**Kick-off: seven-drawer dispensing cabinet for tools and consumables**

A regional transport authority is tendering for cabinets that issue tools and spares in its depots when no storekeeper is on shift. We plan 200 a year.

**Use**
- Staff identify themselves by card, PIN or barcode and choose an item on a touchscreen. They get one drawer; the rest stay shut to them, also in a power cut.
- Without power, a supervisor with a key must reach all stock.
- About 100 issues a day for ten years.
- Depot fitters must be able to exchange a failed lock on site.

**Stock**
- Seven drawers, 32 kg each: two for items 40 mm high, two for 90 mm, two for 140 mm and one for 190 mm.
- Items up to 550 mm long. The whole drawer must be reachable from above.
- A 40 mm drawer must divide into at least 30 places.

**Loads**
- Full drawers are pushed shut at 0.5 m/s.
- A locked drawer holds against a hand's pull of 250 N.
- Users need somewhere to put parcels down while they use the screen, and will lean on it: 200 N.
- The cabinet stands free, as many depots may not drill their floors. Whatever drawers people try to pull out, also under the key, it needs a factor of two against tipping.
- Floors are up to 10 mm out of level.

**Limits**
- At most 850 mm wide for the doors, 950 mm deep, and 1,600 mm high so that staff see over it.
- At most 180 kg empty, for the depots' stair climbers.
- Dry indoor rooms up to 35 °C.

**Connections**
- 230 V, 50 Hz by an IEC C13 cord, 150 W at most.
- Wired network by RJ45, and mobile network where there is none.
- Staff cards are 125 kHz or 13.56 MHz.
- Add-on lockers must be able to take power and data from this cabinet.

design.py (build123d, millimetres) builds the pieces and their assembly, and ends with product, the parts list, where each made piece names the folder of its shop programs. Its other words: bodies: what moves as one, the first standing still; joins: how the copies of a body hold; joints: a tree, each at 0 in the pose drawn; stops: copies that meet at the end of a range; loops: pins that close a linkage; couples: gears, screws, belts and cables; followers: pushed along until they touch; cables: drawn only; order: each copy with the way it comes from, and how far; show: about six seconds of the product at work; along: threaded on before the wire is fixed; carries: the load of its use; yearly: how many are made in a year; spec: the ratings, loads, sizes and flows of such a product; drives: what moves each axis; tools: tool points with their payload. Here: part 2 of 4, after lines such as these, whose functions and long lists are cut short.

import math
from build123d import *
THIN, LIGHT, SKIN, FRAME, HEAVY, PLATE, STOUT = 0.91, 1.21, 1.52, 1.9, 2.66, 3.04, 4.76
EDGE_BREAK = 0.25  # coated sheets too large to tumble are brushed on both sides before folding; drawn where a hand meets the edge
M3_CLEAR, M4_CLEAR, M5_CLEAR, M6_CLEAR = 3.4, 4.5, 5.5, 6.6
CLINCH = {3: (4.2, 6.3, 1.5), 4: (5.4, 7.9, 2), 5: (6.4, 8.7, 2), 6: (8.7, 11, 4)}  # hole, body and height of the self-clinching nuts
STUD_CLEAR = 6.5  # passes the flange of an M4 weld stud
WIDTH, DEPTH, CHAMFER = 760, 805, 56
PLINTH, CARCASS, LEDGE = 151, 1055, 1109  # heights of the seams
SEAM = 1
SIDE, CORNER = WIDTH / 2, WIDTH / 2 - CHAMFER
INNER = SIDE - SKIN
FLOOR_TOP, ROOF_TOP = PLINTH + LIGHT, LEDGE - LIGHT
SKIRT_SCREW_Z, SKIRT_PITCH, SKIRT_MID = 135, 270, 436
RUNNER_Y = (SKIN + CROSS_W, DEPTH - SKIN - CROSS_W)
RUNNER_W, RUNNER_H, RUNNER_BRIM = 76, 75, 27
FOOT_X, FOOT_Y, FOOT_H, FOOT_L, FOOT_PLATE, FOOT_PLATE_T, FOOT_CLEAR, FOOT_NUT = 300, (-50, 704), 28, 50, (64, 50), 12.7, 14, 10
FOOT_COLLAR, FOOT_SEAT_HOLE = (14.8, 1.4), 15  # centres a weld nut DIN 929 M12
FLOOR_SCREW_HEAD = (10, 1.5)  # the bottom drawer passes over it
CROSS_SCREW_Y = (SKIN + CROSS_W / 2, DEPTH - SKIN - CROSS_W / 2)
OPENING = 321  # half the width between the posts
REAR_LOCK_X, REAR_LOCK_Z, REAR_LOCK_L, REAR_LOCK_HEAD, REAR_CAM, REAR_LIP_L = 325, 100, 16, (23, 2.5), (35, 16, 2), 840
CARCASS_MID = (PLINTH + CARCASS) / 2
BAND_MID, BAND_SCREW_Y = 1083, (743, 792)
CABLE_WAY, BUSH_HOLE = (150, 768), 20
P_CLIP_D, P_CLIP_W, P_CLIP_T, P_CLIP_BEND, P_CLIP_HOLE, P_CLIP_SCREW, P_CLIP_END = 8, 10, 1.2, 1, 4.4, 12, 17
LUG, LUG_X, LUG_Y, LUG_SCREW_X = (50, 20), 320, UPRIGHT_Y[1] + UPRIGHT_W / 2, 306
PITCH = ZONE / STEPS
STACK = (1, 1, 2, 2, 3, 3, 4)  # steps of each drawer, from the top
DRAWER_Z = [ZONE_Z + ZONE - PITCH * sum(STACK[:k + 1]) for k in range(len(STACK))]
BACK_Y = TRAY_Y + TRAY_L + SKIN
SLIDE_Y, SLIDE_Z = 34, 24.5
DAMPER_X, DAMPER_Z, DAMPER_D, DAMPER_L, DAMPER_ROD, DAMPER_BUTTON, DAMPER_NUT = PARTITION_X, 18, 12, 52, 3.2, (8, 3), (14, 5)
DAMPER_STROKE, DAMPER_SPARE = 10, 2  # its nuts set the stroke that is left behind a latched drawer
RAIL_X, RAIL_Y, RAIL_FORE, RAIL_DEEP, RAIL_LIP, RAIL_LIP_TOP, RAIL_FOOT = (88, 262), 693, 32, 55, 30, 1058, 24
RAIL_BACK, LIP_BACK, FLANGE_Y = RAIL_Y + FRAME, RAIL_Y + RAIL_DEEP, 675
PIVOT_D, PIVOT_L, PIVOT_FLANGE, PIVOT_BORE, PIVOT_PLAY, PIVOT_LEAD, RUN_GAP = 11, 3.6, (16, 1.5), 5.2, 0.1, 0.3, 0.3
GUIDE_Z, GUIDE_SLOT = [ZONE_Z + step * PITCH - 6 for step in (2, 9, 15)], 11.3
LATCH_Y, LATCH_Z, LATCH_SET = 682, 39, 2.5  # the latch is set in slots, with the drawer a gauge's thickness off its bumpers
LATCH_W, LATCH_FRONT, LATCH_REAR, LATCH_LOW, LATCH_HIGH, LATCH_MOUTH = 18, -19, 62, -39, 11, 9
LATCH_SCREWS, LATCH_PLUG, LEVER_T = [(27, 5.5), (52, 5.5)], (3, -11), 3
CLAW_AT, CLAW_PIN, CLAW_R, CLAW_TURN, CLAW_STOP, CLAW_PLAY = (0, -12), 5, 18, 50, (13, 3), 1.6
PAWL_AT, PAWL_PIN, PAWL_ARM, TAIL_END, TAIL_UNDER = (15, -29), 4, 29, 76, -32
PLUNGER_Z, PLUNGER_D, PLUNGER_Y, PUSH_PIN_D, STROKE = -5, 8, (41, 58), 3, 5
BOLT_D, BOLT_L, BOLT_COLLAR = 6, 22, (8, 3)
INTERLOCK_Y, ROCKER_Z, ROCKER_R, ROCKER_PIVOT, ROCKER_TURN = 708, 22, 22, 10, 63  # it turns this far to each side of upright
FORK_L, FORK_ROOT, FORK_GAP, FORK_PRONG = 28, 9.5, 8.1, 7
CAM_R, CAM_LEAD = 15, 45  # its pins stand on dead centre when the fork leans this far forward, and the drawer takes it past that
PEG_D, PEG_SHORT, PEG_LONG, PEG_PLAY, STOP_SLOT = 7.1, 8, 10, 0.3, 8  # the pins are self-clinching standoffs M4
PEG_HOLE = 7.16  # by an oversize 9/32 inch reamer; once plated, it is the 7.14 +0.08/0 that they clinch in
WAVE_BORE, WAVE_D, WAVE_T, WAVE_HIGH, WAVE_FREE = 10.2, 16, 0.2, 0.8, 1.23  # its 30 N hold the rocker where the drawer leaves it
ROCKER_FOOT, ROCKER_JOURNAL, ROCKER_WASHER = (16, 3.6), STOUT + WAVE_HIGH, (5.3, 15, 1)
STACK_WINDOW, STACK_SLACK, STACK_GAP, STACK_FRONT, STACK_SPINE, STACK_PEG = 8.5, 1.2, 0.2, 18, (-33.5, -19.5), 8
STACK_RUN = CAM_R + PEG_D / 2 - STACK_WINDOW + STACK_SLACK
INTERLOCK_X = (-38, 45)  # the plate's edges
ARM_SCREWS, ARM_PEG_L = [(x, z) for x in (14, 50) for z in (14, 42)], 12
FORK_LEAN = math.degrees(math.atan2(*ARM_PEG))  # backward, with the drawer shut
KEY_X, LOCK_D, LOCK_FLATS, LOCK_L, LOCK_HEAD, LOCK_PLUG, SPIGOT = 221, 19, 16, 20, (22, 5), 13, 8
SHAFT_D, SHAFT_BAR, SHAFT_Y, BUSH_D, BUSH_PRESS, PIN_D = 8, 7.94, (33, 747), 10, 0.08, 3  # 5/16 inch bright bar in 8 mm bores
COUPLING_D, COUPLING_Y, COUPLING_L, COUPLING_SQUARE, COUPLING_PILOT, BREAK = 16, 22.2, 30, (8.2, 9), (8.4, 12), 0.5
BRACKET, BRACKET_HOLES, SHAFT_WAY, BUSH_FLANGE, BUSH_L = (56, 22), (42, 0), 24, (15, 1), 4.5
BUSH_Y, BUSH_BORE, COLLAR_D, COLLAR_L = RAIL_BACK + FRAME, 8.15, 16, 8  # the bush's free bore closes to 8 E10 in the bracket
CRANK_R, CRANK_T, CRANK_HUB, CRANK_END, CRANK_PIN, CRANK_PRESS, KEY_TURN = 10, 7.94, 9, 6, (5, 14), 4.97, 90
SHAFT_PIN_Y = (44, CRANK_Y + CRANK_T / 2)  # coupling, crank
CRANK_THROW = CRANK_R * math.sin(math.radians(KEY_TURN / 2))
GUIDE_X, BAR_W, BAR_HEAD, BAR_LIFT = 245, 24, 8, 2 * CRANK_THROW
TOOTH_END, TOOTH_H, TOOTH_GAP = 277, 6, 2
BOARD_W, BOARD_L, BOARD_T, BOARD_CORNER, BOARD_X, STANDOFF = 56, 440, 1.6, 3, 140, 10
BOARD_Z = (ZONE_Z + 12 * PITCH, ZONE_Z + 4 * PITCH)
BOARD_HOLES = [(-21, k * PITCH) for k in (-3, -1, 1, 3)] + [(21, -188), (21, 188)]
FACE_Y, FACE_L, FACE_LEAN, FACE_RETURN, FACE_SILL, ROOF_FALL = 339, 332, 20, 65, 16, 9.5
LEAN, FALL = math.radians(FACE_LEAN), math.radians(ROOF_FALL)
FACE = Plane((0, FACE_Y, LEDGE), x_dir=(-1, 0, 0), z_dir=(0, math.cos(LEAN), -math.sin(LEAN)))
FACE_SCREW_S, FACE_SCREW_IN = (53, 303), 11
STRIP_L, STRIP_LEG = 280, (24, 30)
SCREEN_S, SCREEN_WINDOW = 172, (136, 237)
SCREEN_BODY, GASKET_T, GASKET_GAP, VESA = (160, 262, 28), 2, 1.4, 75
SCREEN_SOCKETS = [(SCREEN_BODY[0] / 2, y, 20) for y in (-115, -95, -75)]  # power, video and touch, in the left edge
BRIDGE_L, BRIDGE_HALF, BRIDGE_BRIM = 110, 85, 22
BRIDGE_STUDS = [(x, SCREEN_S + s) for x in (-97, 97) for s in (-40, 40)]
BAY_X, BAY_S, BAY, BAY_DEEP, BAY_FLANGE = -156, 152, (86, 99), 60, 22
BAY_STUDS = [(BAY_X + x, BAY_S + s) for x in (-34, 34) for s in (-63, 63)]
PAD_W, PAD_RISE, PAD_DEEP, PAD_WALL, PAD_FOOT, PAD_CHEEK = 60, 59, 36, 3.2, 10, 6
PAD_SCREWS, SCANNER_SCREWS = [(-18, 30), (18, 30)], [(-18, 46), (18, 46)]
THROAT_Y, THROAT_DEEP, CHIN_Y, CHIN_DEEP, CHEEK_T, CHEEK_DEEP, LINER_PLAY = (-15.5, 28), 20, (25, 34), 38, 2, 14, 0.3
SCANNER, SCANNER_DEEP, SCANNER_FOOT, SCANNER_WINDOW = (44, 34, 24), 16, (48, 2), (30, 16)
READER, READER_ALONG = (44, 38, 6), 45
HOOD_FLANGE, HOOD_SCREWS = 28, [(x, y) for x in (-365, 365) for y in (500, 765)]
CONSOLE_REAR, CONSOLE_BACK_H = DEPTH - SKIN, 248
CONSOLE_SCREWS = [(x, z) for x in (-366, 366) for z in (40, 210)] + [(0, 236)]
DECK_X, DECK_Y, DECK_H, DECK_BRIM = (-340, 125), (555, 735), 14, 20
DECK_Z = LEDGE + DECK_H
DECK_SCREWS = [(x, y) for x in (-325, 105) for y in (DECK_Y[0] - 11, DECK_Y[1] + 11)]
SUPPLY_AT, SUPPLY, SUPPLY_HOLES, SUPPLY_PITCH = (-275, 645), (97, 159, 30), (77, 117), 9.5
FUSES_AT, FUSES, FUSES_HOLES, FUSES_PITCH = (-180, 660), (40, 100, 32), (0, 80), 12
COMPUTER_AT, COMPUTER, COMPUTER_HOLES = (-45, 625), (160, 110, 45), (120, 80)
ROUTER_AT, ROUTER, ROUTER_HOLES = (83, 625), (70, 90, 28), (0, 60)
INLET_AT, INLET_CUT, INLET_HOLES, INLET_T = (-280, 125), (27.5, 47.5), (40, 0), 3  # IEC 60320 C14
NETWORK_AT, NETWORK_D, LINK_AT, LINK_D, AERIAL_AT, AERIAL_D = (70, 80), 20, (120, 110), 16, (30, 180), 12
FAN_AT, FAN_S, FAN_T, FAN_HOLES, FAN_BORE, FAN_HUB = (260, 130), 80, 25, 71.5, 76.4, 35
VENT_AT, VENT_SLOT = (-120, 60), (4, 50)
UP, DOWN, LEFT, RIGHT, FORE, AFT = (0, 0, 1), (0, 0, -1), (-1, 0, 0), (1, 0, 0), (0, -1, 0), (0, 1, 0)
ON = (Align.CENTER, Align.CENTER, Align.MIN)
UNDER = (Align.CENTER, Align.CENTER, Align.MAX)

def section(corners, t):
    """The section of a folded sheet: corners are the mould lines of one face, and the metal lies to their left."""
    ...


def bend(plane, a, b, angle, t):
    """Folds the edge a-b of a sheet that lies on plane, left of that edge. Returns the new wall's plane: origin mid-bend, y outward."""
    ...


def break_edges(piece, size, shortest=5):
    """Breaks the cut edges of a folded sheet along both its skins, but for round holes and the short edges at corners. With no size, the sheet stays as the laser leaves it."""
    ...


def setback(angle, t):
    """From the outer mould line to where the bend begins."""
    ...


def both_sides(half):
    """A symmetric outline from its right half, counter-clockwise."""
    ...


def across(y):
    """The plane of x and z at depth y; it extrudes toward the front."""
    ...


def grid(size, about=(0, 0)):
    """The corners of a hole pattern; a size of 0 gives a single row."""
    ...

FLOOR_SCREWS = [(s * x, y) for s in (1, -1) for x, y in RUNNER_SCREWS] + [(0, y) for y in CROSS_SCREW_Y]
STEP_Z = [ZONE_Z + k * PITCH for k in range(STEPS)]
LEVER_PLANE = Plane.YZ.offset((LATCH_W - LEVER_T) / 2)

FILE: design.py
def make_latch_pawl():
    """Its nose stands 2 mm deep behind the claw's sear. The solenoid pushes its arm, and the override bar lifts its tail."""
    (y, z), nose = PAWL_AT, CLAW_AT[1] - CLAW_R + 2
    tail = [(y, TAIL_UNDER), (TAIL_END, TAIL_UNDER), (TAIL_END, z + 2), (PAWL_ARM, z + 3)]
    arm = [(PAWL_ARM, PLUNGER_Z + 2), (PAWL_ARM - 5, PLUNGER_Z + 2), (PAWL_ARM - 5, z + 15), (y, nose)]
    with BuildPart() as pawl:
        with BuildSketch(LEVER_PLANE):
            Polygon((0.1, nose), (0.1, nose - 3), *tail, *arm, align=None)
            with Locations(PAWL_AT):
                Circle(4.2)
                Circle(PAWL_PIN / 2 + 0.05, mode=Mode.SUBTRACT)
        extrude(amount=LEVER_T)
    return pawl.part


def make_latch_plunger():
    """Drawn switched off. The pawl's spring returns it."""
    first, last = PLUNGER_Y
    with BuildPart() as plunger:
        with Locations(Location((LATCH_W / 2, last, PLUNGER_Z), (90, 0, 0))):
            Cylinder(PLUNGER_D / 2, last - first, align=ON)
            Cylinder(PUSH_PIN_D / 2, last - PAWL_ARM, align=ON)
    return plunger.part


def make_striker_bolt():
    """Its collar seats on z = 0."""
    with BuildPart() as bolt:
        Cylinder(BOLT_D / 2, BOLT_L, align=ON)
        Cylinder(BOLT_D / 2, 6, align=UNDER)
        ends = bolt.edges().filter_by(GeomType.CIRCLE).group_by(Axis.Z)
        chamfer(ends[0] + ends[-1], BREAK)
        with BuildSketch():
            RegularPolygon(BOLT_COLLAR[0] / 2, 6, major_radius=False)
        extrude(amount=BOLT_COLLAR[1])
    return bolt.part


# Drawer damper, bought. Its oil, orifice and return spring are inside the body

PISTON_D, PISTON_L, PISTON_STOP = 7, 4, -6


def make_damper_body():
    """The nose, which is its stop, lies on z = 0."""
    with BuildPart() as body:
        Cylinder(DAMPER_D / 2, DAMPER_L, align=UNDER)
        chamfer(body.edges().filter_by(GeomType.CIRCLE), BREAK)
        Hole(DAMPER_ROD / 2 + 0.05, -PISTON_STOP)
        with Locations((0, 0, PISTON_STOP)):
            Cylinder(PISTON_D / 2 + 0.05, PISTON_L + DAMPER_STROKE + 1, align=UNDER, mode=Mode.SUBTRACT)
        with Locations((0, 0, -DAMPER_L)):
            Box(1.6, DAMPER_D, 2, align=ON, mode=Mode.SUBTRACT)  # a slot to set it by
    return body.part


def make_damper_rod():
    """Drawn pushed in by the latched drawer."""
    piston = PISTON_STOP - DAMPER_STROKE + DAMPER_SPARE
    with BuildPart() as rod:
        with Locations((0, 0, DAMPER_SPARE)):
            Cylinder(DAMPER_BUTTON[0] / 2, DAMPER_BUTTON[1], align=ON)
            chamfer(rod.edges().sort_by(Axis.Z)[-1], BREAK)
            Cylinder(DAMPER_ROD / 2, DAMPER_SPARE - piston, align=UNDER)
        with Locations((0, 0, piston)):
            Cylinder(PISTON_D / 2, PISTON_L, align=UNDER)
    return rod.part


def make_lock_board():
    with BuildPart() as board:
        with BuildSketch():
            RectangleRounded(BOARD_W, BOARD_L, BOARD_CORNER)
            with Locations(*BOARD_HOLES):
                Circle(3.2 / 2, mode=Mode.SUBTRACT)
        extrude(amount=BOARD_T)
    return board.part


# Interlock and key override

def flanged_bush(d, length, flange):
    """Origin: the journal's end."""
    with BuildPart() as bush:
        Cylinder((d - PIVOT_PLAY) / 2, length, align=ON)
        chamfer(bush.edges().sort_by(Axis.Z)[0], PIVOT_LEAD)
        with Locations((0, 0, length)):
            Cylinder(flange[0] / 2, flange[1], align=ON)
        Hole(PIVOT_BORE / 2)
    return bush.part


def make_pivot_bush():
    """Guides the override bar in its slots."""
    return flanged_bush(PIVOT_D, PIVOT_L, PIVOT_FLANGE)


def make_rocker_bush():
    """Its flange stands on the plate, and keeps the rocker clear of the bars."""
    return flanged_bush(ROCKER_PIVOT, ROCKER_JOURNAL, ROCKER_FOOT)


CAM_PEGS = [Vector(0, side * CAM_R).rotate(Axis.Z, CAM_LEAD) for side in (1, -1)]  # one lifts the bar above, the other holds down the bar below


def make_interlock_plate():
    """It lies flat, with the cabinet's height as y. At every step an arc stops a rocker's upper pin, and a slot guides and stops the ends of two bars."""
    (back, front), first, last = INTERLOCK_X, STEP_Z[0] + ROCKER_Z, STEP_Z[-1] + ROCKER_Z
    reach = ROCKER_TURN - math.degrees((STOP_SLOT - PEG_D) / 2 / CAM_R)
    arc = Edge.make_circle(CAM_R, start_angle=90 + CAM_LEAD - reach, end_angle=90 + CAM_LEAD + reach)
    with BuildPart() as plate:
        with BuildSketch():
            with Locations(((back + front) / 2, (first + last) / 2)):
                RectangleRounded(front - back, last - first + 2 * ROCKER_R, 3)
            with Locations(*[(0, step + ROCKER_Z) for step in STEP_Z]):
                Circle(CLINCH[5][0] / 2, mode=Mode.SUBTRACT)
                SlotArc(arc, STOP_SLOT, mode=Mode.SUBTRACT)
                with Locations((sum(STACK_SPINE) / 2, 0)):
                    SlotOverall(STACK_RUN + 2 * STACK_PEG + PEG_D, PEG_D + PEG_PLAY, rotation=90, mode=Mode.SUBTRACT)
            with Locations(*[(INTERLOCK_Y - FLANGE_Y, z) for z in GUIDE_Z]):
                Circle(6 / 2, mode=Mode.SUBTRACT)
        extrude(amount=FRAME)
    return plate.part


def make_interlock_rocker():
    """Its fork points along y, and its disc keeps the ends of two bars on the plate."""
    with BuildPart() as rocker:
        with BuildSketch():
            Circle(ROCKER_R)
            with Locations(*[(side * (FORK_GAP + FORK_PRONG) / 2, FORK_L / 2) for side in (-1, 1)]):
                SlotCenterToCenter(FORK_L, FORK_PRONG, rotation=90)
            with Locations((0, FORK_ROOT + FORK_L / 2)):
                SlotOverall(FORK_L, FORK_GAP, rotation=90, mode=Mode.SUBTRACT)
            Circle((ROCKER_PIVOT - PIVOT_PLAY + RUN_GAP) / 2, mode=Mode.SUBTRACT)
            with Locations(*CAM_PEGS):
                Circle(PEG_HOLE / 2, mode=Mode.SUBTRACT)
        extrude(amount=STOUT)
    return rocker.part


def bar_pegs(steps):
    return [(sum(STACK_SPINE) / 2, y - STACK_RUN / 2) for y in (STACK_PEG, steps * PITCH - STACK_PEG)]


def interlock_bar(steps):
    """It reaches from its drawer's rocker, the origin, to the next one up. Its spine passes behind the rockers' pins and butts on the next bar's."""
    (back, neck), middle = STACK_SPINE, (steps * PITCH - STACK_RUN) / 2
    spine, flag = (steps * PITCH - STACK_GAP) / 2, middle - STACK_WINDOW
    upper = [(STACK_FRONT, flag), (neck, flag), (neck, spine), (back, spine)]
    with BuildPart() as bar:
        with BuildSketch() as outline:
            with Locations((0, middle)):
                Polygon(*upper, *[(x, -y) for x, y in reversed(upper)], align=None)
            fillet(outline.vertices(), PLATE / 2)
            with Locations(*bar_pegs(steps)):
                Circle(PEG_HOLE / 2, mode=Mode.SUBTRACT)
        extrude(amount=PLATE)
    return bar.part


def make_interlock_bar_50():
    return interlock_bar(1)


def make_interlock_bar_100():
    return interlock_bar(2)


def make_interlock_bar_150():
    return interlock_bar(3)


def make_interlock_bar_200():
    return interlock_bar(4)


def make_override_bar():
    """A comb whose teeth lift the tails of all pawls. It lies flat, with the cabinet's x and its height as y."""
    left, pin, teeth = GUIDE_X - BAR_W / 2, BAND_MID - CRANK_THROW, [z + LATCH_Z + TAIL_UNDER - TOOTH_GAP - TOOTH_H for z in STEP_Z]
    head, corner = KEY_X + CRANK_THROW - BAR_HEAD, (Align.MIN, Align.MIN)
    with BuildPart() as bar:
        with BuildSketch():
            with Locations((left, teeth[0] + TOOTH_H / 2)):
                RectangleRounded(BAR_W, pin + BAR_HEAD - teeth[0] - TOOTH_H / 2, 1, align=corner)
            with Locations(*[(GUIDE_X, z) for z in teeth]):
                RectangleRounded(TOOTH_END - GUIDE_X, TOOTH_H, 1, align=corner)
            with Locations((head, pin - BAR_HEAD)):
                RectangleRounded(GUIDE_X - head, 2 * BAR_HEAD, 2, align=corner)
            with Locations(*[(GUIDE_X, z - BAR_LIFT / 2) for z in GUIDE_Z]):
                SlotCenterToCenter(BAR_LIFT + 2, GUIDE_SLOT, rotation=90, mode=Mode.SUBTRACT)
            with Locations((KEY_X + (CRANK_R + CRANK_THROW) / 2, pin)):
                SlotCenterToCenter(CRANK_R - CRANK_THROW + 1.5, CRANK_PIN[0] + 0.3, mode=Mode.SUBTRACT)
        extrude(amount=PLATE)
    return bar.part


def make_override_shaft():
    """Origin: its front end."""
    with BuildPart() as shaft:
        Cylinder(SHAFT_BAR / 2, SHAFT_Y[1] - SHAFT_Y[0], align=ON)
        with Locations(*[Location((0, 0, y - SHAFT_Y[0]), (90, 0, 0)) for y in SHAFT_PIN_Y]):
            Hole(PIN_D / 2)
    return shaft.part


def make_coupling():
    """Origin: the end that takes the lock's square spigot."""
    with BuildPart() as coupling:
        Cylinder(COUPLING_D / 2, COUPLING_L, align=ON)
        Hole(SHAFT_D / 2)
        Hole(COUPLING_PILOT[0] / 2, COUPLING_PILOT[1])
        ends = coupling.edges().filter_by(GeomType.CIRCLE).group_by(Axis.Z)
        chamfer(ends[0] + ends[-1], BREAK)
        with Locations(Rot(0, 0, KEY_TURN / 2)):
            Box(COUPLING_SQUARE[0], *COUPLING_SQUARE, align=ON, mode=Mode.SUBTRACT)
        with Locations(Location((0, 0, SHAFT_PIN_Y[0] - COUPLING_Y), (90, 0, 0))):
            Hole(PIN_D / 2)
    return coupling.part


def make_crank():
    lean = math.asin((CRANK_HUB - CRANK_END) / CRANK_R)
    flank = [(x + r * math.sin(lean), r * math.cos(lean)) for x, r in ((CRANK_R, CRANK_END), (0, CRANK_HUB))]
    with BuildPart() as crank:
        with BuildSketch():
            Polygon(*[(x, -y) for x, y in reversed(flank)], *flank, align=None)
            Circle(CRANK_HUB)
            Circle(SHAFT_D / 2, mode=Mode.SUBTRACT)
            with Locations((CRANK_R, 0)):
                Circle(CRANK_END)
                Circle(CRANK_PRESS / 2, mode=Mode.SUBTRACT)  # press fit for the dowel pin
        extrude(amount=CRANK_T)
        with Locations(Location((0, 0, CRANK_T / 2), (90, 0, 0))):
            Hole(PIN_D / 2)
    return crank.part


def lock_barrel(length, head, edge):
    """The sheet's face lies on z = 0, and the key goes in from +z."""
    with BuildPart() as barrel:
        Cylinder(LOCK_D / 2, length, align=UNDER)
        Box(LOCK_D, LOCK_FLATS, 2 * length, mode=Mode.INTERSECT)
        Cylinder(head[0] / 2, head[1], align=ON)
        chamfer(barrel.edges().group_by(Axis.Z)[-1], edge)
        Hole(LOCK_PLUG / 2 + 0.05)
    return barrel.part


def lock_plug(length, head):
    with BuildPart() as plug:
        with Locations((0, 0, head[1])):
            Cylinder(LOCK_PLUG / 2, head[1] + length + 0.2, align=UNDER)
            Box(2.3, 7.8, 32, mode=Mode.SUBTRACT)  # keyway
    return plug.part


def make_lock_barrel():
    return lock_barrel(LOCK_L, LOCK_HEAD, 2)


def make_lock_plug():
    with BuildPart() as plug:
        add(lock_plug(LOCK_L, LOCK_HEAD))
        with Locations((0, 0, -LOCK_L - 0.2)):
            Box(SPIGOT, SPIGOT, SPIGOT, align=UNDER)
        chamfer(plug.edges().group_by(Axis.Z)[0], 1)
    return plug.part


def make_rear_lock_barrel():
    return lock_barrel(REAR_LOCK_L, REAR_LOCK_HEAD, 1)


def make_rear_lock_plug():
    """Drawn locked, with its cam along +x."""
    long, wide, t = REAR_CAM
    with BuildPart() as plug:
        add(lock_plug(REAR_LOCK_L, REAR_LOCK_HEAD))
        with BuildSketch(Plane.XY.offset(-REAR_LOCK_L - 0.2)):
            Circle(wide / 2)
            RectangleRounded(long, wide, 3, align=(Align.MIN, Align.CENTER))
        extrude(amount=-t)
        with BuildSketch(Plane.XY.offset(-REAR_LOCK_L - 0.2 - t)):
            RegularPolygon(4, 6, major_radius=False)
        extrude(amount=-3.5)  # the cam's screw
    return plug.part


# Console

FACE_TOP = FACE.from_local_coords((0, FACE_L, 0))
HOOD_ROOF = Plane(FACE_TOP - Vector(0, 0, LEDGE), x_dir=LEFT, z_dir=(0, -math.sin(FALL), -math.cos(FALL))).offset(SKIN + 0.2)
TILT = LEAN - FALL


def make_console_face(broken=EDGE_BREAK):
    """Origin: middle of the lower mould line, in the outer face."""
    edge, low, high = CORNER - setback(45, SKIN), setback(90 + FACE_LEAN, SKIN), FACE_L - setback(90 - FACE_LEAN + ROOF_FALL, SKIN)
    foot = lambda depth: (depth + SKIN) * math.tan(LEAN) + 0.3
    head = lambda depth: FACE_L + depth * math.tan(TILT) - SKIN / math.cos(TILT) - 0.5
    slant, back = CHAMFER * math.sqrt(2) - 2 * setback(45, SKIN), CHAMFER + setback(45, SKIN)
    with BuildPart() as face:
        with BuildSketch():
            Polygon(*both_sides([(edge, low), (edge, high)]), align=None)
            with Locations((0, SCREEN_S)):
                RectangleRounded(*SCREEN_WINDOW, 1, mode=Mode.SUBTRACT)
            with Locations((BAY_X, BAY_S)):
                RectangleRounded(*BAY, 1, mode=Mode.SUBTRACT)
        extrude(amount=SKIN)
        with BuildSketch(bend(Plane.XY, (2 - edge, low), (edge - 2, low), 90 + FACE_LEAN, SKIN)):  # stands on the top cover
            Rectangle(2 * edge - 4, FACE_SILL, align=(Align.CENTER, Align.MIN))
        extrude(amount=SKIN)
        with BuildSketch(bend(Plane.XY, (edge - 1, high), (1 - edge, high), 90 - FACE_LEAN + ROOF_FALL, SKIN)):  # laps over the hood
            knee, end = (depth / math.cos(TILT) - FACE_L + high for depth in (CHAMFER, FACE_RETURN))
            Polygon(*both_sides([(edge - 1, 0), (CORNER + 3, 2), (SIDE, knee), (SIDE, end)]), align=None)
        extrude(amount=SKIN)
        for side in (-1, 1):
            strip = bend(Plane.XY, *[(side * edge, s) for s in (low, high)][::side], 45, SKIN)
            along = lambda plane, s: plane.to_local_coords(Vector(plane.origin.X, s, plane.origin.Z)).X
            with BuildSketch(strip):
                corners = [(along(strip, foot(1)), 0), (along(strip, foot(CHAMFER)), slant), (along(strip, head(CHAMFER)), slant), (along(strip, head(1)), 0)]
                Polygon(*corners[::side], align=None)
                with Locations(*[(along(strip, s), slant + setback(45, SKIN) - FACE_SCREW_IN) for s in FACE_SCREW_S]):
                    Circle(5 / 2, mode=Mode.SUBTRACT)
            extrude(amount=SKIN)
            cheek = bend(strip, *[(along(strip, s), slant) for s in (foot(CHAMFER), head(CHAMFER))][::side], 45, SKIN)
            with BuildSketch(cheek):
                corners = [(along(cheek, foot(CHAMFER)), 0), (along(cheek, foot(FACE_RETURN)), FACE_RETURN - back), (along(cheek, head(FACE_RETURN)), FACE_RETURN - back), (along(cheek, head(CHAMFER)), 0)]
                Polygon(*corners[::side], align=None)
            extrude(amount=SKIN)
        break_edges(face, broken)
    return face.part


def make_hood(broken=EDGE_BREAK):
    """Origin: on the top cover, middle of the cabinet's front. Roof and both cheeks of the console."""
    edge, seam, rear_bend = SIDE - 2 * SKIN, FACE_RETURN + SEAM, 90 - ROOF_FALL
    first = seam / math.cos(TILT) + (3 * SKIN + 0.2) * math.tan(TILT)
    last = (CONSOLE_REAR - HOOD_ROOF.origin.Y) / math.cos(FALL) - setback(rear_bend, SKIN)
    fore, aft = (HOOD_ROOF.from_local_coords((0, v, 2 * SKIN)) for v in (first, last))
    toe = FACE_Y + seam / math.cos(LEAN) + 2 * SKIN * math.tan(LEAN)
    half = SIDE - HOOD_FLANGE - 2
    relief = [(half + SKIN, last), (half + SKIN, last - 0.5), (half, last - 0.5), (half, last)]  # for the rear bend
    with BuildPart() as hood:
        with BuildSketch(HOOD_ROOF):
            Polygon(*both_sides([(edge - 15, first - 12), (edge - 6, first - 0.5), (edge, first - 0.5), (edge, last), *relief]), align=None)
        extrude(amount=SKIN)
        with BuildSketch(bend(HOOD_ROOF, (half, last), (-half, last), rear_bend, SKIN)):
            Rectangle(2 * half, HOOD_FLANGE - 3, align=(Align.CENTER, Align.MIN))
        extrude(amount=SKIN)
        for side in (-1, 1):
            bend(HOOD_ROOF, *[(side * edge, v) for v in (first, last)][::side], 90, SKIN)
            with BuildSketch(Plane.YZ.offset(side * SIDE)):
                Polygon((toe, 2 * SKIN), (aft.Y, 2 * SKIN), (aft.Y, aft.Z), (fore.Y, fore.Z), align=None)
            extrude(amount=-side * SKIN)
            corners = [(side * (SIDE - HOOD_FLANGE), 0), (side * SIDE, 0), (side * SIDE, 3 * SKIN)]
            extrude(across(aft.Y - 1) * section(corners[::side], SKIN), aft.Y - toe - 3)
            corners = [(side * SIDE, aft.Y - 1), (side * SIDE, CONSOLE_REAR), (side * (SIDE - HOOD_FLANGE), CONSOLE_REAR)]
            extrude(Plane.XY.offset(3 * SKIN) * section(corners[::side], SKIN), aft.Z - 4 * SKIN)
        with Locations(*HOOD_SCREWS):
            Hole(5.5 / 2, 2 * SKIN)
        with Locations(across(CONSOLE_REAR)):
            with Locations(*CONSOLE_SCREWS):
                Hole(CLINCH[4][0] / 2, 2 * SKIN)
        break_edges(hood, broken)
    return hood.part


STRIP_HOLE = FACE_SCREW_IN - setback(45, SKIN) / 2


def make_corner_strip():
    """Origin: middle of its mould line."""
    slant = Vector(-1, 1).normalized()
    with BuildPart() as strip:
        extrude(section([slant * STRIP_LEG[0], (0, 0), (STRIP_LEG[1], 0)], SKIN), STRIP_L / 2, both=True)
        with Locations(*[Plane(slant * STRIP_HOLE + Vector(0, 0, s - sum(FACE_SCREW_S) / 2), z_dir=(1, 1, 0)) for s in FACE_SCREW_S]):
            Hole(CLINCH[4][0] / 2, 2 * SKIN)
    return strip.part


def make_console_back(broken=EDGE_BREAK):
    """Origin: middle of the ledge's height, in the outer face."""
    with BuildPart() as back:
        with BuildSketch(across(0)):
            with Locations((0, SEAM)):
                RectangleRounded(WIDTH - 4, CONSOLE_BACK_H, 2, align=(Align.CENTER, Align.MIN))
            with Locations(*CONSOLE_SCREWS):
                Circle(5.5 / 2, mode=Mode.SUBTRACT)
            with Locations(INLET_AT):
                RectangleRounded(*INLET_CUT, 1, mode=Mode.SUBTRACT)
                with Locations(*grid(INLET_HOLES)):
                    Circle(CLINCH[3][0] / 2, mode=Mode.SUBTRACT)
            for place, d in ((NETWORK_AT, NETWORK_D), (LINK_AT, LINK_D), (AERIAL_AT, AERIAL_D)):
                with Locations(place):
                    Circle(d / 2 + 0.15, mode=Mode.SUBTRACT)
            with Locations(VENT_AT):
                with GridLocations(2 * VENT_SLOT[0], 1, 14, 1):
                    SlotOverall(VENT_SLOT[1], VENT_SLOT[0], rotation=90, mode=Mode.SUBTRACT)
            with Locations(FAN_AT):
                with GridLocations(FAN_HOLES, FAN_HOLES, 2, 2):
                    Circle(M4_CLEAR / 2, mode=Mode.SUBTRACT)
                for x in range(-32, 33, 2 * VENT_SLOT[0]):  # finger guard
                    with Locations((x, 0)):
                        SlotOverall(2 * math.floor(math.sqrt((FAN_BORE / 2) ** 2 - x * x)), VENT_SLOT[0], rotation=90, mode=Mode.SUBTRACT)
        extrude(amount=SKIN)
        break_edges(back, broken)
    return back.part


def make_reader_bay(broken=EDGE_BREAK):
    """Origin: middle of the opening, in the face's outer plane."""
    back = Plane((0, 0, BAY_DEEP), x_dir=LEFT, z_dir=DOWN)
    w, h = (size / 2 - LIGHT for size in BAY)
    corners = [(-w, -h), (w, -h), (w, h), (-w, h)]
    with BuildPart() as bay:
        with BuildSketch(back):
            Rectangle(2 * w, 2 * h)
            with Locations((0, -14)):
                Circle(BUSH_HOLE / 2, mode=Mode.SUBTRACT)
        extrude(amount=LIGHT)
        for k, (a, b) in enumerate(zip(corners, corners[1:] + corners[:1])):
            a, b, flanged = Vector(*a), Vector(*b), k % 2 == 0
            way, half = (b - a).normalized() * 0.6, (b - a).length / 2
            wall, high = bend(back, a + way, b - way, 90, LIGHT), BAY_DEEP - SKIN - 2 * LIGHT - (2 * LIGHT if flanged else 0.3)
            with BuildSketch(wall):
                Polygon(*both_sides([(half - 0.6, 0), (half + 0.9, 2), (half + 0.9, high)]), align=None)
            extrude(amount=LIGHT)
            if flanged:
                with BuildSketch(bend(wall, (half + 0.9, high), (-half - 0.9, high), -90, LIGHT)):
                    Rectangle(2 * half + 1.8, BAY_FLANGE - 2 * LIGHT, align=(Align.CENTER, Align.MIN))
                extrude(amount=LIGHT)
        with Locations(*[(x - BAY_X, s - BAY_S, SKIN) for x, s in BAY_STUDS]):
            Hole(STUD_CLEAR / 2, 2 * LIGHT)
        for side, screws in ((-1, PAD_SCREWS), (1, SCANNER_SCREWS)):
            with Locations(across(side * BAY[1] / 2)):
                with Locations(*screws):
                    Hole(3.8 / 2, 2 * LIGHT)
        with BuildSketch(across(BAY[1] / 2 + LIGHT)):  # the scanner looks through here
            with Locations((0, SCANNER_DEEP)):
                RectangleRounded(SCANNER_WINDOW[0] + 2, SCANNER_WINDOW[1] + 2, 2)
        extrude(amount=LIGHT, mode=Mode.SUBTRACT)
        break_edges(bay, broken)
    return bay.part


def make_bay_liner():
    """Origin: as the bay's. Its sloping shoulders lead a card to the pad, and its hood, with two cheeks and a chin, shades the scanner."""
    (low, high), (chin, lip), top, half = THROAT_Y, CHIN_Y, BAY[1] / 2, PAD_W / 2 + LINER_PLAY
    floor, mouth, back, brow = LINER_PLAY - top, 2 * SKIN, BAY_DEEP - 2 * LIGHT, SCANNER_DEEP + SCANNER_WINDOW[1] / 2 + 2
    with BuildPart() as liner:
        with BuildSketch(Plane.YZ):
            Polygon((top, mouth), (top, back), (floor, back), (floor, mouth), (floor + 1, mouth), (low, THROAT_DEEP), (low, back - 3), (high, back - 3), (high, THROAT_DEEP),
                    (top - 1, mouth), align=None)
        extrude(amount=BAY[0] / 2 - LINER_PLAY, both=True)
        Box(2 * half, 2 * BAY[1], BAY_DEEP, align=ON, mode=Mode.SUBTRACT)
        with BuildSketch(Plane.YZ):
            Polygon((top, CHEEK_DEEP), (top, back), (chin, back), (chin, CHIN_DEEP - 4), (top - 2, CHEEK_DEEP), align=None)
        extrude(amount=half, both=True)
        with BuildSketch(Plane.YZ):
            Polygon((top, 0), (top, brow), (lip, CHIN_DEEP), (chin, CHIN_DEEP), (chin, 0), align=None)
        extrude(amount=half - CHEEK_T, both=True, mode=Mode.SUBTRACT)
        with Locations(across(top)):
            with Locations(*SCANNER_SCREWS):
                Hole(2.4 / 2, PAD_FOOT)
    return liner.part

PAD_TOE, RAMP = 4, math.atan2(PAD_RISE, PAD_DEEP)


def make_card_pad():
    """The white ramp that a card is laid on; its cheeks bear on the bay's back. Origin: on the bay's floor, in the face's outer plane."""
    shift, heel, back = PAD_WALL / math.sin(RAMP), PAD_TOE + PAD_DEEP, BAY_DEEP - LIGHT
    with BuildPart() as pad:
        with BuildSketch(Plane.YZ) as profile:
            Polygon((0, PAD_TOE), (PAD_RISE, heel), (PAD_RISE, heel + shift + 2), (PAD_RISE - 14, back), (3, back), (0, back - 3), align=None)
            fillet(profile.vertices().sort_by_distance((PAD_RISE, heel + shift + 2))[0], 2)
        extrude(amount=PAD_W / 2, both=True)
        with BuildSketch(Plane.YZ) as hollow:  # for the card reader
            crook = (PAD_FOOT, PAD_TOE + shift + PAD_FOOT / math.tan(RAMP))
            Polygon(crook, (PAD_RISE, heel + shift), (PAD_RISE, back), (PAD_FOOT, back), align=None)
            fillet(hollow.vertices().sort_by_distance(crook)[0], 2)
        extrude(amount=PAD_W / 2 - PAD_CHEEK, both=True, mode=Mode.SUBTRACT)
        with Locations(across(0)):
            with Locations(*PAD_SCREWS):
                Hole(2.4 / 2, PAD_FOOT)
    return pad.part


def make_screen_bridge():
    """Origin: middle of the screen, on the face's back."""
    deep, half = GASKET_GAP + SCREEN_BODY[2], BRIDGE_HALF - SKIN
    with BuildPart() as bridge:
        corners = [(-BRIDGE_HALF - BRIDGE_BRIM, 0), (-half, 0), (-half, deep), (half, deep), (half, 0), (BRIDGE_HALF + BRIDGE_BRIM, 0)]
        extrude(across(0) * section(corners, SKIN), BRIDGE_L / 2, both=True)
        with Locations(*[(x, s - SCREEN_S) for x, s in BRIDGE_STUDS]):
            Hole(STUD_CLEAR / 2, 2 * SKIN)
        with GridLocations(VESA, VESA, 2, 2):  # VESA 75
            Hole(5 / 2)
    return bridge.part


def make_screen_gasket():
    """Drawn unsqueezed."""
    with BuildPart() as gasket:
        with BuildSketch():
            RectangleRounded(SCREEN_BODY[0] - 2, SCREEN_BODY[1] - 2, 4)
            RectangleRounded(SCREEN_WINDOW[0] + 2, SCREEN_WINDOW[1] + 2, 2, mode=Mode.SUBTRACT)
        extrude(amount=GASKET_T)
    return gasket.part


SUPPLY_SCREWS = grid(SUPPLY_HOLES, SUPPLY_AT)
UNIT_SCREWS = grid(FUSES_HOLES, FUSES_AT) + grid(COMPUTER_HOLES, COMPUTER_AT) + grid(ROUTER_HOLES, ROUTER_AT)


def make_electronics_tray():
    """Origin: on the top cover, middle of the cabinet's front."""
    (first, last), under = DECK_Y, DECK_H - LIGHT
    with BuildPart() as tray:
        corners = [(first - DECK_BRIM, 0), (first + LIGHT, 0), (first + LIGHT, under), (last - LIGHT, under), (last - LIGHT, 0), (last + DECK_BRIM, 0)]
        extrude(Plane.YZ.offset(DECK_X[0]) * section(corners, LIGHT), DECK_X[1] - DECK_X[0])
        with Locations(*DECK_SCREWS):
            Hole(5.5 / 2)
        with Locations(*SUPPLY_SCREWS, *UNIT_SCREWS):
            Hole(3.6 / 2)
    return tray.part


# Bought electrical units, by their outsides

def make_touchscreen():
    """Origin: middle of the glass, which lies flush in the face."""
    with BuildPart() as screen:
        with Locations((0, 0, SKIN + GASKET_GAP)):
            Box(*SCREEN_BODY, align=ON)
        with Locations((0, 0, SKIN + GASKET_GAP + SCREEN_BODY[2])):
            with GridLocations(VESA, VESA, 2, 2):
                Hole(4 / 2, 9)
        with Locations(*SCREEN_SOCKETS):
            Box(12, 14, 7, mode=Mode.SUBTRACT)
    return screen.part


def make_screen_glass():
    with BuildPart() as glass:
        with BuildSketch():
            RectangleRounded(SCREEN_WINDOW[0] - 1, SCREEN_WINDOW[1] - 1, 1)
        extrude(amount=SKIN + GASKET_GAP)
    return glass.part


SCANNER_FACE = Plane((0, 0, SCANNER_DEEP), x_dir=RIGHT, z_dir=FORE)


def make_scanner():
    """Origin: on top of the bay, in the face's outer plane. It looks down through the bay's ceiling; most of the card pad lies within 30 degrees of its axis."""
    wide, high, deep = SCANNER
    with BuildPart() as scanner:
        with Locations((0, 0, SCANNER_DEEP - deep / 2)):
            Box(*SCANNER, align=(Align.CENTER, Align.MIN, Align.MIN))
            Box(wide, SCANNER_FOOT[1], SCANNER_FOOT[0], align=(Align.CENTER, Align.MIN, Align.MIN))
        with Locations(SCANNER_FACE):
            Box(*SCANNER_WINDOW, 2, align=UNDER, mode=Mode.SUBTRACT)
        with Locations(across(0)):
            with Locations(*SCANNER_SCREWS):
                Hole(M3_CLEAR / 2, 2 * SCANNER_FOOT[1])
    return scanner.part


def make_scanner_window():
    with BuildPart() as window:
        with Locations(SCANNER_FACE.offset(-1)):
            Box(*SCANNER_WINDOW, 1, align=UNDER)
    return window.part


def make_card_reader():
    with BuildPart() as reader:
        with BuildSketch():
            RectangleRounded(*READER[:2], 3)
        extrude(amount=READER[2])
    return reader.part


SUPPLY_TERMINALS = [((k - 3) * SUPPLY_PITCH + 12, SUPPLY[1] / 2 - 9) for k in range(7)]  # neutral, live, earth, 0 V, 0 V, 24 V, 24 V


def make_power_supply():
    """Origin: middle of the base; the terminals look to +y."""
    wide, long, high = SUPPLY
    with BuildPart() as supply:
        with Locations((0, -8.5)):
            Box(wide, long - 17, high, align=ON)
        Box(wide, long, 1.5, align=ON)
        with Locations(*SUPPLY_TERMINALS):
            Box(SUPPLY_PITCH, 16, high - 13, align=ON)
            Cylinder(3.3, high - 10.5, align=ON)
        with Locations(*[(x + s * SUPPLY_PITCH / 2, y) for x, y in SUPPLY_TERMINALS for s in (-1, 1)]):
            Box(1.5, 16, high - 5, align=ON)
        with Locations((0, -8.5, high)):
            with GridLocations(8, 1, 10, 1):
                Box(4, 120, 4, mode=Mode.SUBTRACT)  # vents
        with Locations(*grid(SUPPLY_HOLES)):
            Hole(3 / 2, 3)  # screws may enter by 2 at most
    return supply.part


def make_terminal_cover():
    with BuildPart() as cover:
        with Locations((*SUPPLY_TERMINALS[3], SUPPLY[2] - 5)):
            Box(len(SUPPLY_TERMINALS) * SUPPLY_PITCH + 1.5, 16, 1, align=ON)
    return cover.part


FUSE_WAYS = [(k - 2.5) * FUSES_PITCH for k in range(6)]


def make_fuse_block():
    """Origin: middle of the base; the feed comes in at +y, and six fused ways leave at +x."""
    wide, long, high = FUSES
    with BuildPart() as block:
        Box(wide, long, high - 14, align=ON)
        with Locations(*[(-8, y) for y in FUSE_WAYS]):
            Box(19, 5, high, align=ON)  # blade fuses
        with Locations(*[(wide / 2, y + s, 10) for y in FUSE_WAYS for s in (-2.5, 2.5)], *[(x, long / 2, 10) for x in (-6, 6)]):
            Box(3.5, 3.5, 4, mode=Mode.SUBTRACT)
        with Locations(*grid(FUSES_HOLES)):
            Hole(3 / 2, 5)
    return block.part


COMPUTER_PORTS = (-54, -18, 18, 54)


def make_computer():
    """Origin: middle of the base; four sockets look to the front and four to the back."""
    wide, long, high = COMPUTER
    with BuildPart() as computer:
        Box(*COMPUTER, align=ON)
        with Locations((0, 0, high)):
            with GridLocations(10, 1, 15, 1):
                Box(6, long, 16, mode=Mode.SUBTRACT)  # cooling fins
        with Locations(*[(x, s * long / 2, 18) for x in COMPUTER_PORTS for s in (-1, 1)]):
            Box(16, 12, 10, mode=Mode.SUBTRACT)
        with Locations(*grid(COMPUTER_HOLES)):
            Hole(3 / 2, 5)
    return computer.part


ROUTER_PORTS = (-25, -8, 9, 26)


def make_router():
    """Origin: middle of the base; the sockets look to +y."""
    with BuildPart() as router:
        Box(*ROUTER, align=ON)
        fillet(router.edges().filter_by(Axis.Y), 2)
        with Locations(*[(x, ROUTER[1] / 2, 14) for x in ROUTER_PORTS]):
            Box(12, 12, 10, mode=Mode.SUBTRACT)
        with Locations(*grid(ROUTER_HOLES)):
            Hole(3 / 2, 5)
    return router.part


INLET_TABS = dict(live=(-7, -15.5), neutral=(7, -15.5), earth=(0, -11.5), live_in=(-4, 10.5), neutral_in=(4, 10.5), live_out=(-4, 17.5), neutral_out=(4, 17.5))
INLET_BEHIND, ROCKER_Y, COUNTERSUNK_HEAD = 32, 14, 6.72


def make_mains_inlet():
    """The panel's outside lies on z = 0; the cord plugs in from +z."""
    with BuildPart() as inlet:
        with BuildSketch():
            RectangleRounded(31, 51.5, 2)
            with Locations(*grid(INLET_HOLES)):
                Circle(5)
            make_hull()
        extrude(amount=INLET_T)
        with BuildSketch():
            RectangleRounded(INLET_CUT[0] - 0.4, INLET_CUT[1] - 0.4, 2.3)
        extrude(amount=8 - INLET_BEHIND)
        with BuildSketch(Plane.XY.offset(INLET_T)):
            with Locations((0, -13.5)):
                Polygon(*both_sides([(12.3, -8.3), (12.3, 3.3), (7.3, 8.3)]), align=None)
            with Locations((0, ROCKER_Y)):
                Rectangle(19.2, 13)
        extrude(amount=-16.5, mode=Mode.SUBTRACT)
        with Locations(*[(*INLET_TABS[pin], -14) for pin in ("live", "neutral", "earth")]):
            Box(2, 4, 15.5, align=ON)
        with Locations(*[(*tab, -INLET_BEHIND) for tab in INLET_TABS.values()]):
            Box(0.8, 4.8, 9, align=ON)
        with Locations((0, 0.3, INLET_T)):
            Box(24, 8, 1, align=ON)  # fuse drawer
        with Locations(*[(x, y, INLET_T) for x, y in grid(INLET_HOLES)]):
            CounterSinkHole(M3_CLEAR / 2, COUNTERSUNK_HEAD / 2, counter_sink_angle=90)
    return inlet.part


def make_mains_rocker():
    with BuildPart() as rocker:
        with BuildSketch(Plane.XZ):
            Polygon((-8.2, -3), (8.2, -3), (8.8, 3.2), (0, 1.8), (-8.8, 3.2), align=None)
        extrude(amount=6.5, both=True)
    return rocker.part


def panel_unit(thread, behind, head, high):
    """A round unit whose head lies on the panel at z = 0, with its thread through it."""
    with BuildPart() as unit:
        Cylinder(head / 2, high, align=ON)
        chamfer(unit.edges().sort_by(Axis.Z)[-1], high / 4)
        Cylinder(thread / 2, behind, align=UNDER)
    return unit.part


def make_network_socket():
    with BuildPart() as socket:
        add(panel_unit(NETWORK_D, 30, 27, 4))
        with Locations((0, 0, 4), (0, 0, -30)):
            Box(11.9, 8.4, 24, mode=Mode.SUBTRACT)  # RJ45
    return socket.part


def make_link_socket():
    with BuildPart() as socket:
        add(panel_unit(LINK_D, 14, 19, 9))
        with Locations((0, 0, 9)):
            Hole(13.2 / 2, 9)
        with PolarLocations(3.8, 4, start_angle=45):
            with Locations((0, 0, -18)):
                Cylinder(0.75, 25, align=ON)
    return socket.part


def make_aerial():
    return panel_unit(AERIAL_D, 14, 48, 14)


def make_fan_frame():
    """The outlet face lies on z = 0."""
    with BuildPart() as frame:
        with BuildSketch(Plane.XY, Plane.XY.offset(FAN_T - 4)):
            RectangleRounded(FAN_S, FAN_S, 3.5)
        extrude(amount=4)
        Cylinder(FAN_S / 2 - 0.2, FAN_T, align=ON)
        Hole(FAN_BORE / 2)
        Cylinder(FAN_HUB / 2, 3, align=ON)
        with PolarLocations(0, 2, angular_range=180):
            Box(FAN_BORE + 1, 4.2, 3, align=ON)  # struts
        with GridLocations(FAN_HOLES, FAN_HOLES, 2, 2):
            Hole(4.3 / 2)
    return frame.part


def make_fan_rotor():
    with BuildPart() as rotor:
        with Locations((0, 0, FAN_T / 2 + 1.5)):
            Cylinder(FAN_HUB / 2, FAN_T - 3.6)
            with PolarLocations(25, 7):
                Box(21, 22, 1.2, rotation=(48, 0, 0))  # flat blades
    return rotor.part


# Standard parts

def screw(d, length, head, high, socket):
    with BuildPart() as bolt:
        with BuildSketch(Plane.XZ):
            with BuildLine():
                Polyline((socket * 0.62, high), (0, high), (0, -length), (0.39 * d, -length), (d / 2, 0.12 * d - length), (d / 2, 0), (head / 2, 0), (head / 2, 0.15 * high))
                RadiusArc((head / 2, 0.15 * high), (socket * 0.62, high), -0.6 * head)
            make_face()
        revolve(axis=Axis.Z)
        with BuildSketch(Plane.XY.offset(high)):
            RegularPolygon(socket / 2, 6, major_radius=False)
        extrude(amount=-0.6 * high, mode=Mode.SUBTRACT)
    return bolt.part


def button_screw(d, length):
    """ISO 7380"""
    return screw(d, length, *{3: (5.7, 1.65, 2), 4: (7.6, 2.2, 2.5), 5: (9.5, 2.75, 3), 6: (10.5, 3.3, 4)}[d])


def security_screw(length):
    """An M4 button head with a pin in its socket, which no plain key enters."""
    with BuildPart() as bolt:
        add(button_screw(4, length))
        Cylinder(0.5, 2, align=ON)
    return bolt.part


def hexagon_nut(d, flats, high, flange=0):
    with BuildPart() as nut:
        with BuildSketch():
            RegularPolygon(flats / 2, 6, major_radius=False)
        extrude(amount=high)
        if flange:
            Cylinder(flange / 2, 1, align=ON)
        Hole(d / 2)
    return nut.part


def clinch_nut(d):
    with BuildPart() as nut:
        Cylinder(CLINCH[d][1] / 2, CLINCH[d][2], align=ON)
        Cylinder(CLINCH[d][0] / 2, 0.9, align=UNDER)
        Hole(d / 2)
    return nut.part


def sleeve(bore, outer, length):
    with BuildPart() as tube:
        Cylinder(outer / 2, length, align=ON)
        Hole(bore / 2)
    return tube.part


def make_crank_pin():
    with BuildPart() as pin:
        Cylinder(CRANK_PIN[0] / 2, CRANK_PIN[1], align=ON)
        chamfer(pin.edges().filter_by(GeomType.CIRCLE), 0.5)
    return pin.part


SET_SCREW_AT = Pos(SHAFT_BAR / 2 + 4, 0, COLLAR_L / 2) * Rot(0, 90, 0)


def make_shaft_collar():
    with BuildPart() as collar:
        add(sleeve(SHAFT_D, COLLAR_D, COLLAR_L))
        with Locations(SET_SCREW_AT):
            Hole(4 / 2, COLLAR_D / 2)  # M4
    return collar.part


def make_shaft_bush():
    with BuildPart() as bush:
        Cylinder(BUSH_FLANGE[0] / 2, BUSH_FLANGE[1], align=ON)
        Cylinder((BUSH_D + BUSH_PRESS) / 2, BUSH_L, align=UNDER)  # drawn at its free size
        Hole(BUSH_BORE / 2)
    return bush.part


def make_weld_stud():
    with BuildPart() as stud:
        Cylinder(5.5 / 2, 1, align=ON)
        Cylinder(4 / 2, 10, align=ON)
    return stud.part


def make_ring_terminal():
    """The wire leaves along +x."""
    with BuildPart() as terminal:
        with BuildSketch():
            Circle(8.5 / 2)
            Rectangle(8, 3.4, align=(Align.MIN, Align.CENTER))
            Circle(4.3 / 2, mode=Mode.SUBTRACT)
        extrude(amount=0.8)
        with Locations(Location((7, 0, 2), (0, 90, 0))):
            Cylinder(2.45, 11, align=ON)
    return terminal.part


def make_cable_bush():
    """A rubber grommet that is pushed in by its cone; its groove takes sheet to 1.5 mm."""
    hole, bore, groove = BUSH_HOLE / 2, 14 / 2, -1.5
    with BuildPart() as bush:
        with BuildSketch(Plane.XZ):
            Polygon((bore, 2), (bore, -5), (hole - 1, -5), (hole + 1, groove), (hole, groove), (hole, 0), (hole + 2.5, 0), (hole + 2.5, 2), align=None)
        revolve(axis=Axis.Z)
    return bush.part


def make_foot_stud():
    with BuildPart() as stud:
        Cylinder(12 / 2, FOOT_L, align=ON)
        with BuildSketch():
            RegularPolygon(17 / 2, 6, major_radius=False)
        extrude(amount=-7)
        Cylinder(4.6, 17, align=UNDER)
        with Locations((0, 0, -17)):
            Sphere(8)
    return stud.part


def make_foot_base():
    with BuildPart() as base:
        with BuildSketch(Plane.XZ):
            Polygon((0, -FOOT_H), (30, -FOOT_H), (30, 4.4 - FOOT_H), (13.6, -16.4), (11.5, -13.2), (0, -13.2), align=None)
        revolve(axis=Axis.Z)
        with Locations((0, 0, -17)):
            Sphere(8.03, mode=Mode.SUBTRACT)
    return base.part


def make_cable_clip():
    """The cable runs along y, and the screw stands at +x."""
    loop, crook = (P_CLIP_D + P_CLIP_T) / 2, P_CLIP_BEND + P_CLIP_T / 2
    axis, upper = loop + P_CLIP_T / 2, 1.5 * P_CLIP_T + 0.2
    fall = math.degrees(math.asin((axis - upper - crook) / (loop + crook)))
    root = (loop + crook) * math.cos(math.radians(fall))
    with BuildPart() as clip:
        with BuildLine(Plane.XZ) as path:
            Line((P_CLIP_END, P_CLIP_T / 2), (0, P_CLIP_T / 2))
            CenterArc((0, axis), loop, -90, -270 - fall)
            CenterArc((root, upper + crook), crook, 180 - fall, 90 + fall)
            Line((root, upper), (P_CLIP_END, upper))
        with BuildSketch(Plane((P_CLIP_END, 0, P_CLIP_T / 2), x_dir=AFT, z_dir=LEFT)):
            Rectangle(P_CLIP_W, P_CLIP_T)
        sweep(path=path.line)
        with Locations((P_CLIP_SCREW, 0)):
            Hole(P_CLIP_HOLE / 2)
        fillet(clip.edges().filter_by(Axis.Z).group_by(Axis.X)[-1], 0.4 * P_CLIP_W)
    return clip.part


def make_supply_screw():
    return screw(3, 3, 5.6, 2.4, 2)


def make_latch_screw():
    with BuildPart() as bolt:
        with BuildSketch():
            RegularPolygon(8 / 2, 6, major_radius=False)
        extrude(amount=5.4)
        Cylinder(11.8 / 2, 1, align=ON)
        Cylinder(5 / 2, 10, align=UNDER)
        chamfer(bolt.edges().filter_by(GeomType.CIRCLE).sort_by(Axis.Z)[0], BREAK)
    return bolt.part


def make_inlet_screw():
    with BuildPart() as bolt:
        with BuildSketch(Plane.XZ):
            Polygon((0, 0), (0, -8), (1.2, -8), (1.5, -7.7), (1.5, 1.5 - COUNTERSUNK_HEAD / 2), (COUNTERSUNK_HEAD / 2, 0), align=None)
        revolve(axis=Axis.Z)
        with BuildSketch():
            RegularPolygon(1, 6, major_radius=False)
        extrude(amount=-1.1, mode=Mode.SUBTRACT)
    return bolt.part


def make_security_screw():
    return security_screw(8)


def make_drawer_screw():
    return security_screw(6)


def make_screw_m3x5():
    return screw(3, 5, 5.6, 2.4, 2)


def make_screw_m4x6():
    return button_screw(4, 6)


def make_screw_m4x8():
    return button_screw(4, 8)


def make_set_screw():
    with BuildPart() as grub:
        Cylinder(4 / 2, 4, align=UNDER)
        chamfer(grub.edges().filter_by(GeomType.CIRCLE).sort_by(Axis.Z)[0], 0.45)
        with BuildSketch():
            RegularPolygon(1, 6, major_radius=False)
        extrude(amount=-1.5, mode=Mode.SUBTRACT)
    return grub.part


def make_fan_screw():
    return button_screw(4, 12)


def make_screw_m5x8():
    return button_screw(5, 8)


def make_rocker_screw():
    return button_screw(5, 16)


def make_screw_m5x10():
    return button_screw(5, 10)


def make_floor_screw():
    head, high = FLOOR_SCREW_HEAD
    with BuildPart() as bolt:
        Cylinder(head / 2, high, align=ON)
        Cylinder(6 / 2, 10, align=UNDER)
        ends = bolt.edges().filter_by(GeomType.CIRCLE).group_by(Axis.Z)
        chamfer(ends[0] + ends[-1], BREAK)
        with BuildSketch(Plane.XY.offset(high)):
            RegularPolygon(3 / 2, 6, major_radius=False)
        extrude(amount=-2.5, mode=Mode.SUBTRACT)
    return bolt.part


def make_tapping_screw():
    return screw(2.9, 9.5, 5.5, 2.4, 2)


def make_inlet_nut():
    return clinch_nut(3)


def make_clinch_nut_m4():
    return clinch_nut(4)


def make_clinch_nut_m5():
    return clinch_nut(5)


def make_clinch_nut_m6():
    return clinch_nut(6)


def make_flange_nut():
    return hexagon_nut(4, 7, 4.6, flange=10)


def make_fan_nut():
    return hexagon_nut(4, 7, 3.2)


def make_foot_weld_nut():
    with BuildPart() as nut:
        add(hexagon_nut(12, 19, FOOT_NUT))
        Cylinder(FOOT_COLLAR[0] / 2, FOOT_COLLAR[1], align=UNDER)
        Hole(12 / 2)
    return nut.part


def make_foot_lock_nut():
    return hexagon_nut(12, 18, 6)


def make_lock_nut():
    return hexagon_nut(LOCK_D, 22, 3)


def make_rear_lock_nut():
    """Drawn on its barrel, for a sheet of 2 mm."""
    with BuildPart() as nut:
        with Locations((0, 0, -5)):
            add(make_lock_nut())
    return nut.part


def make_network_nut():
    return hexagon_nut(NETWORK_D, 24, 4)


def make_link_nut():
    return hexagon_nut(LINK_D, 18, 2)


def make_aerial_nut():
    return hexagon_nut(AERIAL_D, 17, 3)


def make_board_standoff():
    return sleeve(3, 4.2, STANDOFF)


def make_short_peg():
    return sleeve(4, PEG_D, PEG_SHORT)


def make_long_peg():
    return sleeve(4, PEG_D, PEG_LONG)


def make_arm_peg():
    return sleeve(4, PEG_D, ARM_PEG_L)


def make_rocker_washer():
    return sleeve(*ROCKER_WASHER)


def make_wave_washer():
    """Three waves, drawn squeezed from WAVE_FREE to its working height."""
    wave, turns = (WAVE_HIGH - WAVE_T) / 2, [math.radians(10 * k) for k in range(36)]
    rims = [Edge.make_spline([(d / 2 * math.cos(a), d / 2 * math.sin(a), wave + wave * math.cos(3 * a)) for a in turns], periodic=True) for d in (WAVE_BORE, WAVE_D)]
    with BuildPart() as washer:
        extrude(Face.make_surface_from_curves(*rims), WAVE_T, dir=UP)
    return washer.part


def make_damper_nut():
    return hexagon_nut(DAMPER_D, *DAMPER_NUT)


def make_shaft_pin():
    with BuildPart() as pin:
        Cylinder(PIN_D / 2, 16)
        chamfer(pin.edges().filter_by(GeomType.CIRCLE), 0.25)
        Hole(0.9)
    return pin.part


# Where everything goes

def at(origin, z, x=None):
    """A place whose z axis, and x axis if given, point along these ways."""
    return Location(Plane(origin, x_dir=x, z_dir=z))


def within(frames, *places):
    return [frame * place for frame in frames for place in places]


def spot(place, point=(0, 0, 0)):
    return (place * Pos(point)).position


SIDES, HERE, THIRDS = (1, -1), Location(), (-SKIRT_PITCH, 0, SKIRT_PITCH)
FEET = [Pos(s * FOOT_X, y, 0) for s in SIDES for y in FOOT_Y]
DRAWERS = [Pos(0, 0, z) for z in DRAWER_Z]
SLIDES = within(DRAWERS, *[at((s * OPENING, SLIDE_Y, SLIDE_Z), (-s, 0, 0), FORE) for s in SIDES])
LATCHES = within(DRAWERS, Pos(RAIL_X[1], LATCH_Y, LATCH_Z))
DAMPERS = within(DRAWERS, at((DAMPER_X, RAIL_Y, DAMPER_Z), FORE, UP))
DAMPER_NOSE = Pos(0, 0, RAIL_Y - BACK_Y - DAMPER_BUTTON[1] - DAMPER_SPARE)
LUGS = [at((s * LUG_X, LUG_Y, BAND_MID), AFT, (s, 0, 0)) for s in SIDES]
INTERLOCK = at((RAIL_X[0], INTERLOCK_Y, 0), LEFT, FORE)
PLATE_HOLES = [INTERLOCK * Pos(INTERLOCK_Y - FLANGE_Y, z) for z in GUIDE_Z]
PIVOTS = [INTERLOCK * Pos(0, z + ROCKER_Z, FRAME) for z in DRAWER_Z]
ROCKERS = within(PIVOTS, Pos(0, 0, ROCKER_FOOT[1]) * Rot(0, 0, FORK_LEAN))
BARS = list(zip(within(PIVOTS, Pos(0, 0, RUN_GAP)), STACK))[1:]  # and their steps; the top drawer needs no bar
GUIDES = [at((GUIDE_X, LIP_BACK, z), AFT) for z in GUIDE_Z]
KEY = at((KEY_X, 0, BAND_MID), AFT, Vector(RIGHT).rotate(Axis.Y, KEY_TURN / 2))
BRACKET_AT = at((KEY_X, RAIL_BACK, BAND_MID), AFT, RIGHT)
REAR_LOCKS = [at((s * REAR_LOCK_X, DEPTH, CARCASS_MID + REAR_LOCK_Z), AFT, (s, 0, 0)) for s in SIDES]
BOARDS = [at((BOARD_X, RAIL_Y + STANDOFF, z), AFT, LEFT) for z in BOARD_Z]
ON_FACE = Location(FACE)
SCREEN, BAY_AT = ON_FACE * Pos(0, SCREEN_S), ON_FACE * Pos(BAY_X, BAY_S)
STRIPS = [ON_FACE * at((s * INNER, sum(FACE_SCREW_S) / 2, CHAMFER + setback(45, SKIN) / 2), (0, -s, 0), UP) for s in SIDES]
STRIP_NUTS = within(STRIPS, *[at(Vector(-1, 1).normalized() * STRIP_HOLE + Vector(0, 0, s - sum(FACE_SCREW_S) / 2), (1, 1, 0)) for s in FACE_SCREW_S])
PAD_AT, SCANNER_AT = BAY_AT * Pos(0, -BAY[1] / 2), BAY_AT * Pos(0, BAY[1] / 2 + LIGHT)
READER_AT = PAD_AT * Pos(0, 0, PAD_TOE + PAD_WALL / math.sin(RAMP)) * Rot(90 - math.degrees(RAMP), 0, 0) * Pos(0, READER_ALONG)
INLET, NETWORK, LINK, AERIAL, FAN = (at((x, DEPTH, LEDGE + z), AFT, LEFT) for x, z in (INLET_AT, NETWORK_AT, LINK_AT, AERIAL_AT, FAN_AT))
SUPPLY_ON, FUSES_ON, COMPUTER_ON, ROUTER_ON = (Pos(*place, DECK_Z) for place in (SUPPLY_AT, FUSES_AT, COMPUTER_AT, ROUTER_AT))
FLIP = Rot(0, 180, 0)
BEHIND = Pos(0, 0, -SKIN) * FLIP
EARTHS = [  # each stud's place, the sheet that it is welded to, and how many terminals it takes
    (at((-205, CONSOLE_REAR, LEDGE + 140), FORE, LEFT), "Console back-1", 1),
    (at((-190, CONSOLE_REAR, LEDGE + 115), FORE, DOWN), "Console back-1", 1),
    (Pos(-215, 778, LEDGE), "Top cover-1", 2),
    (at((-320, 490, LEDGE), UP, AFT), "Top cover-1", 2),
    (at((-INNER, 600, LEDGE + 100), RIGHT, DOWN), "Hood-1", 1),
    (ON_FACE * at((250, 110, SKIN), UP, FORE), "Console face-1", 1),
    (at((215, 768, LEDGE), UP, LEFT), "Top cover-1", 1),
    (at((170, RAIL_BACK, 1072), AFT, UP), "Latch rail-1", 1),
]
SKIRT_HOLES = [at((k, y, SKIRT_SCREW_Z), out) for y, out in ((SKIN, FORE), (DEPTH - SKIN, AFT)) for k in THIRDS]  # in the base's outer faces
SKIRT_HOLES += [at((s * INNER, SKIRT_MID + k, SKIRT_SCREW_Z), (s, 0, 0)) for s in SIDES for k in THIRDS]
FOOT_SEAT = PLINTH - RUNNER_H - FOOT_PLATE_T

PLACES = {
    "Runner right": [Pos(0, 0, PLINTH)],
    "Runner left": [Pos(0, 0, PLINTH)],
    "Cross member": [Pos(0, y, PLINTH) * Rot(0, 0, turn) for y, turn in zip(CROSS_SCREW_Y, (0, 180))],
    "Outrigger": within(FEET[::2], Pos(0, 0, FOOT_SEAT)),
    "Foot plate": within(FEET[1::2], Pos(0, 0, FOOT_SEAT)),
    "Foot weld nut": within(FEET, Pos(0, 0, FOOT_SEAT) * FLIP),
    "Foot lock nut": within(FEET, Pos(0, 0, FOOT_SEAT - FOOT_NUT) * FLIP),
    "Foot stud": within(FEET, Pos(0, 0, FOOT_H)),
    "Foot base": within(FEET, Pos(0, 0, FOOT_H)),
    "Front skirt": [HERE],
    "Side skirt right": [Pos(SIDE, 0, 0)],
    "Side skirt left": [Pos(-SIDE, 0, 0)],
    "Rear skirt": [Pos(0, DEPTH - SKIN, 0)],
    "Skirt nut": within(SKIRT_HOLES, Pos(0, 0, -HEAVY) * FLIP),
    "Skirt screw": [hole * Pos(0, 0, HEAVY if hole.position.Y > RUNNER_Y[1] else SKIN) for hole in SKIRT_HOLES],
    "Floor": [Pos(0, 0, PLINTH)],
    "Floor nut": [at((x, y, PLINTH - HEAVY), DOWN) for x, y in FLOOR_SCREWS],
    "Floor screw": [Pos(x, y, FLOOR_TOP) for x, y in FLOOR_SCREWS],
    "Side panel": [Pos(0, 0, CARCASS_MID) * turn for turn in (HERE, FLIP)],
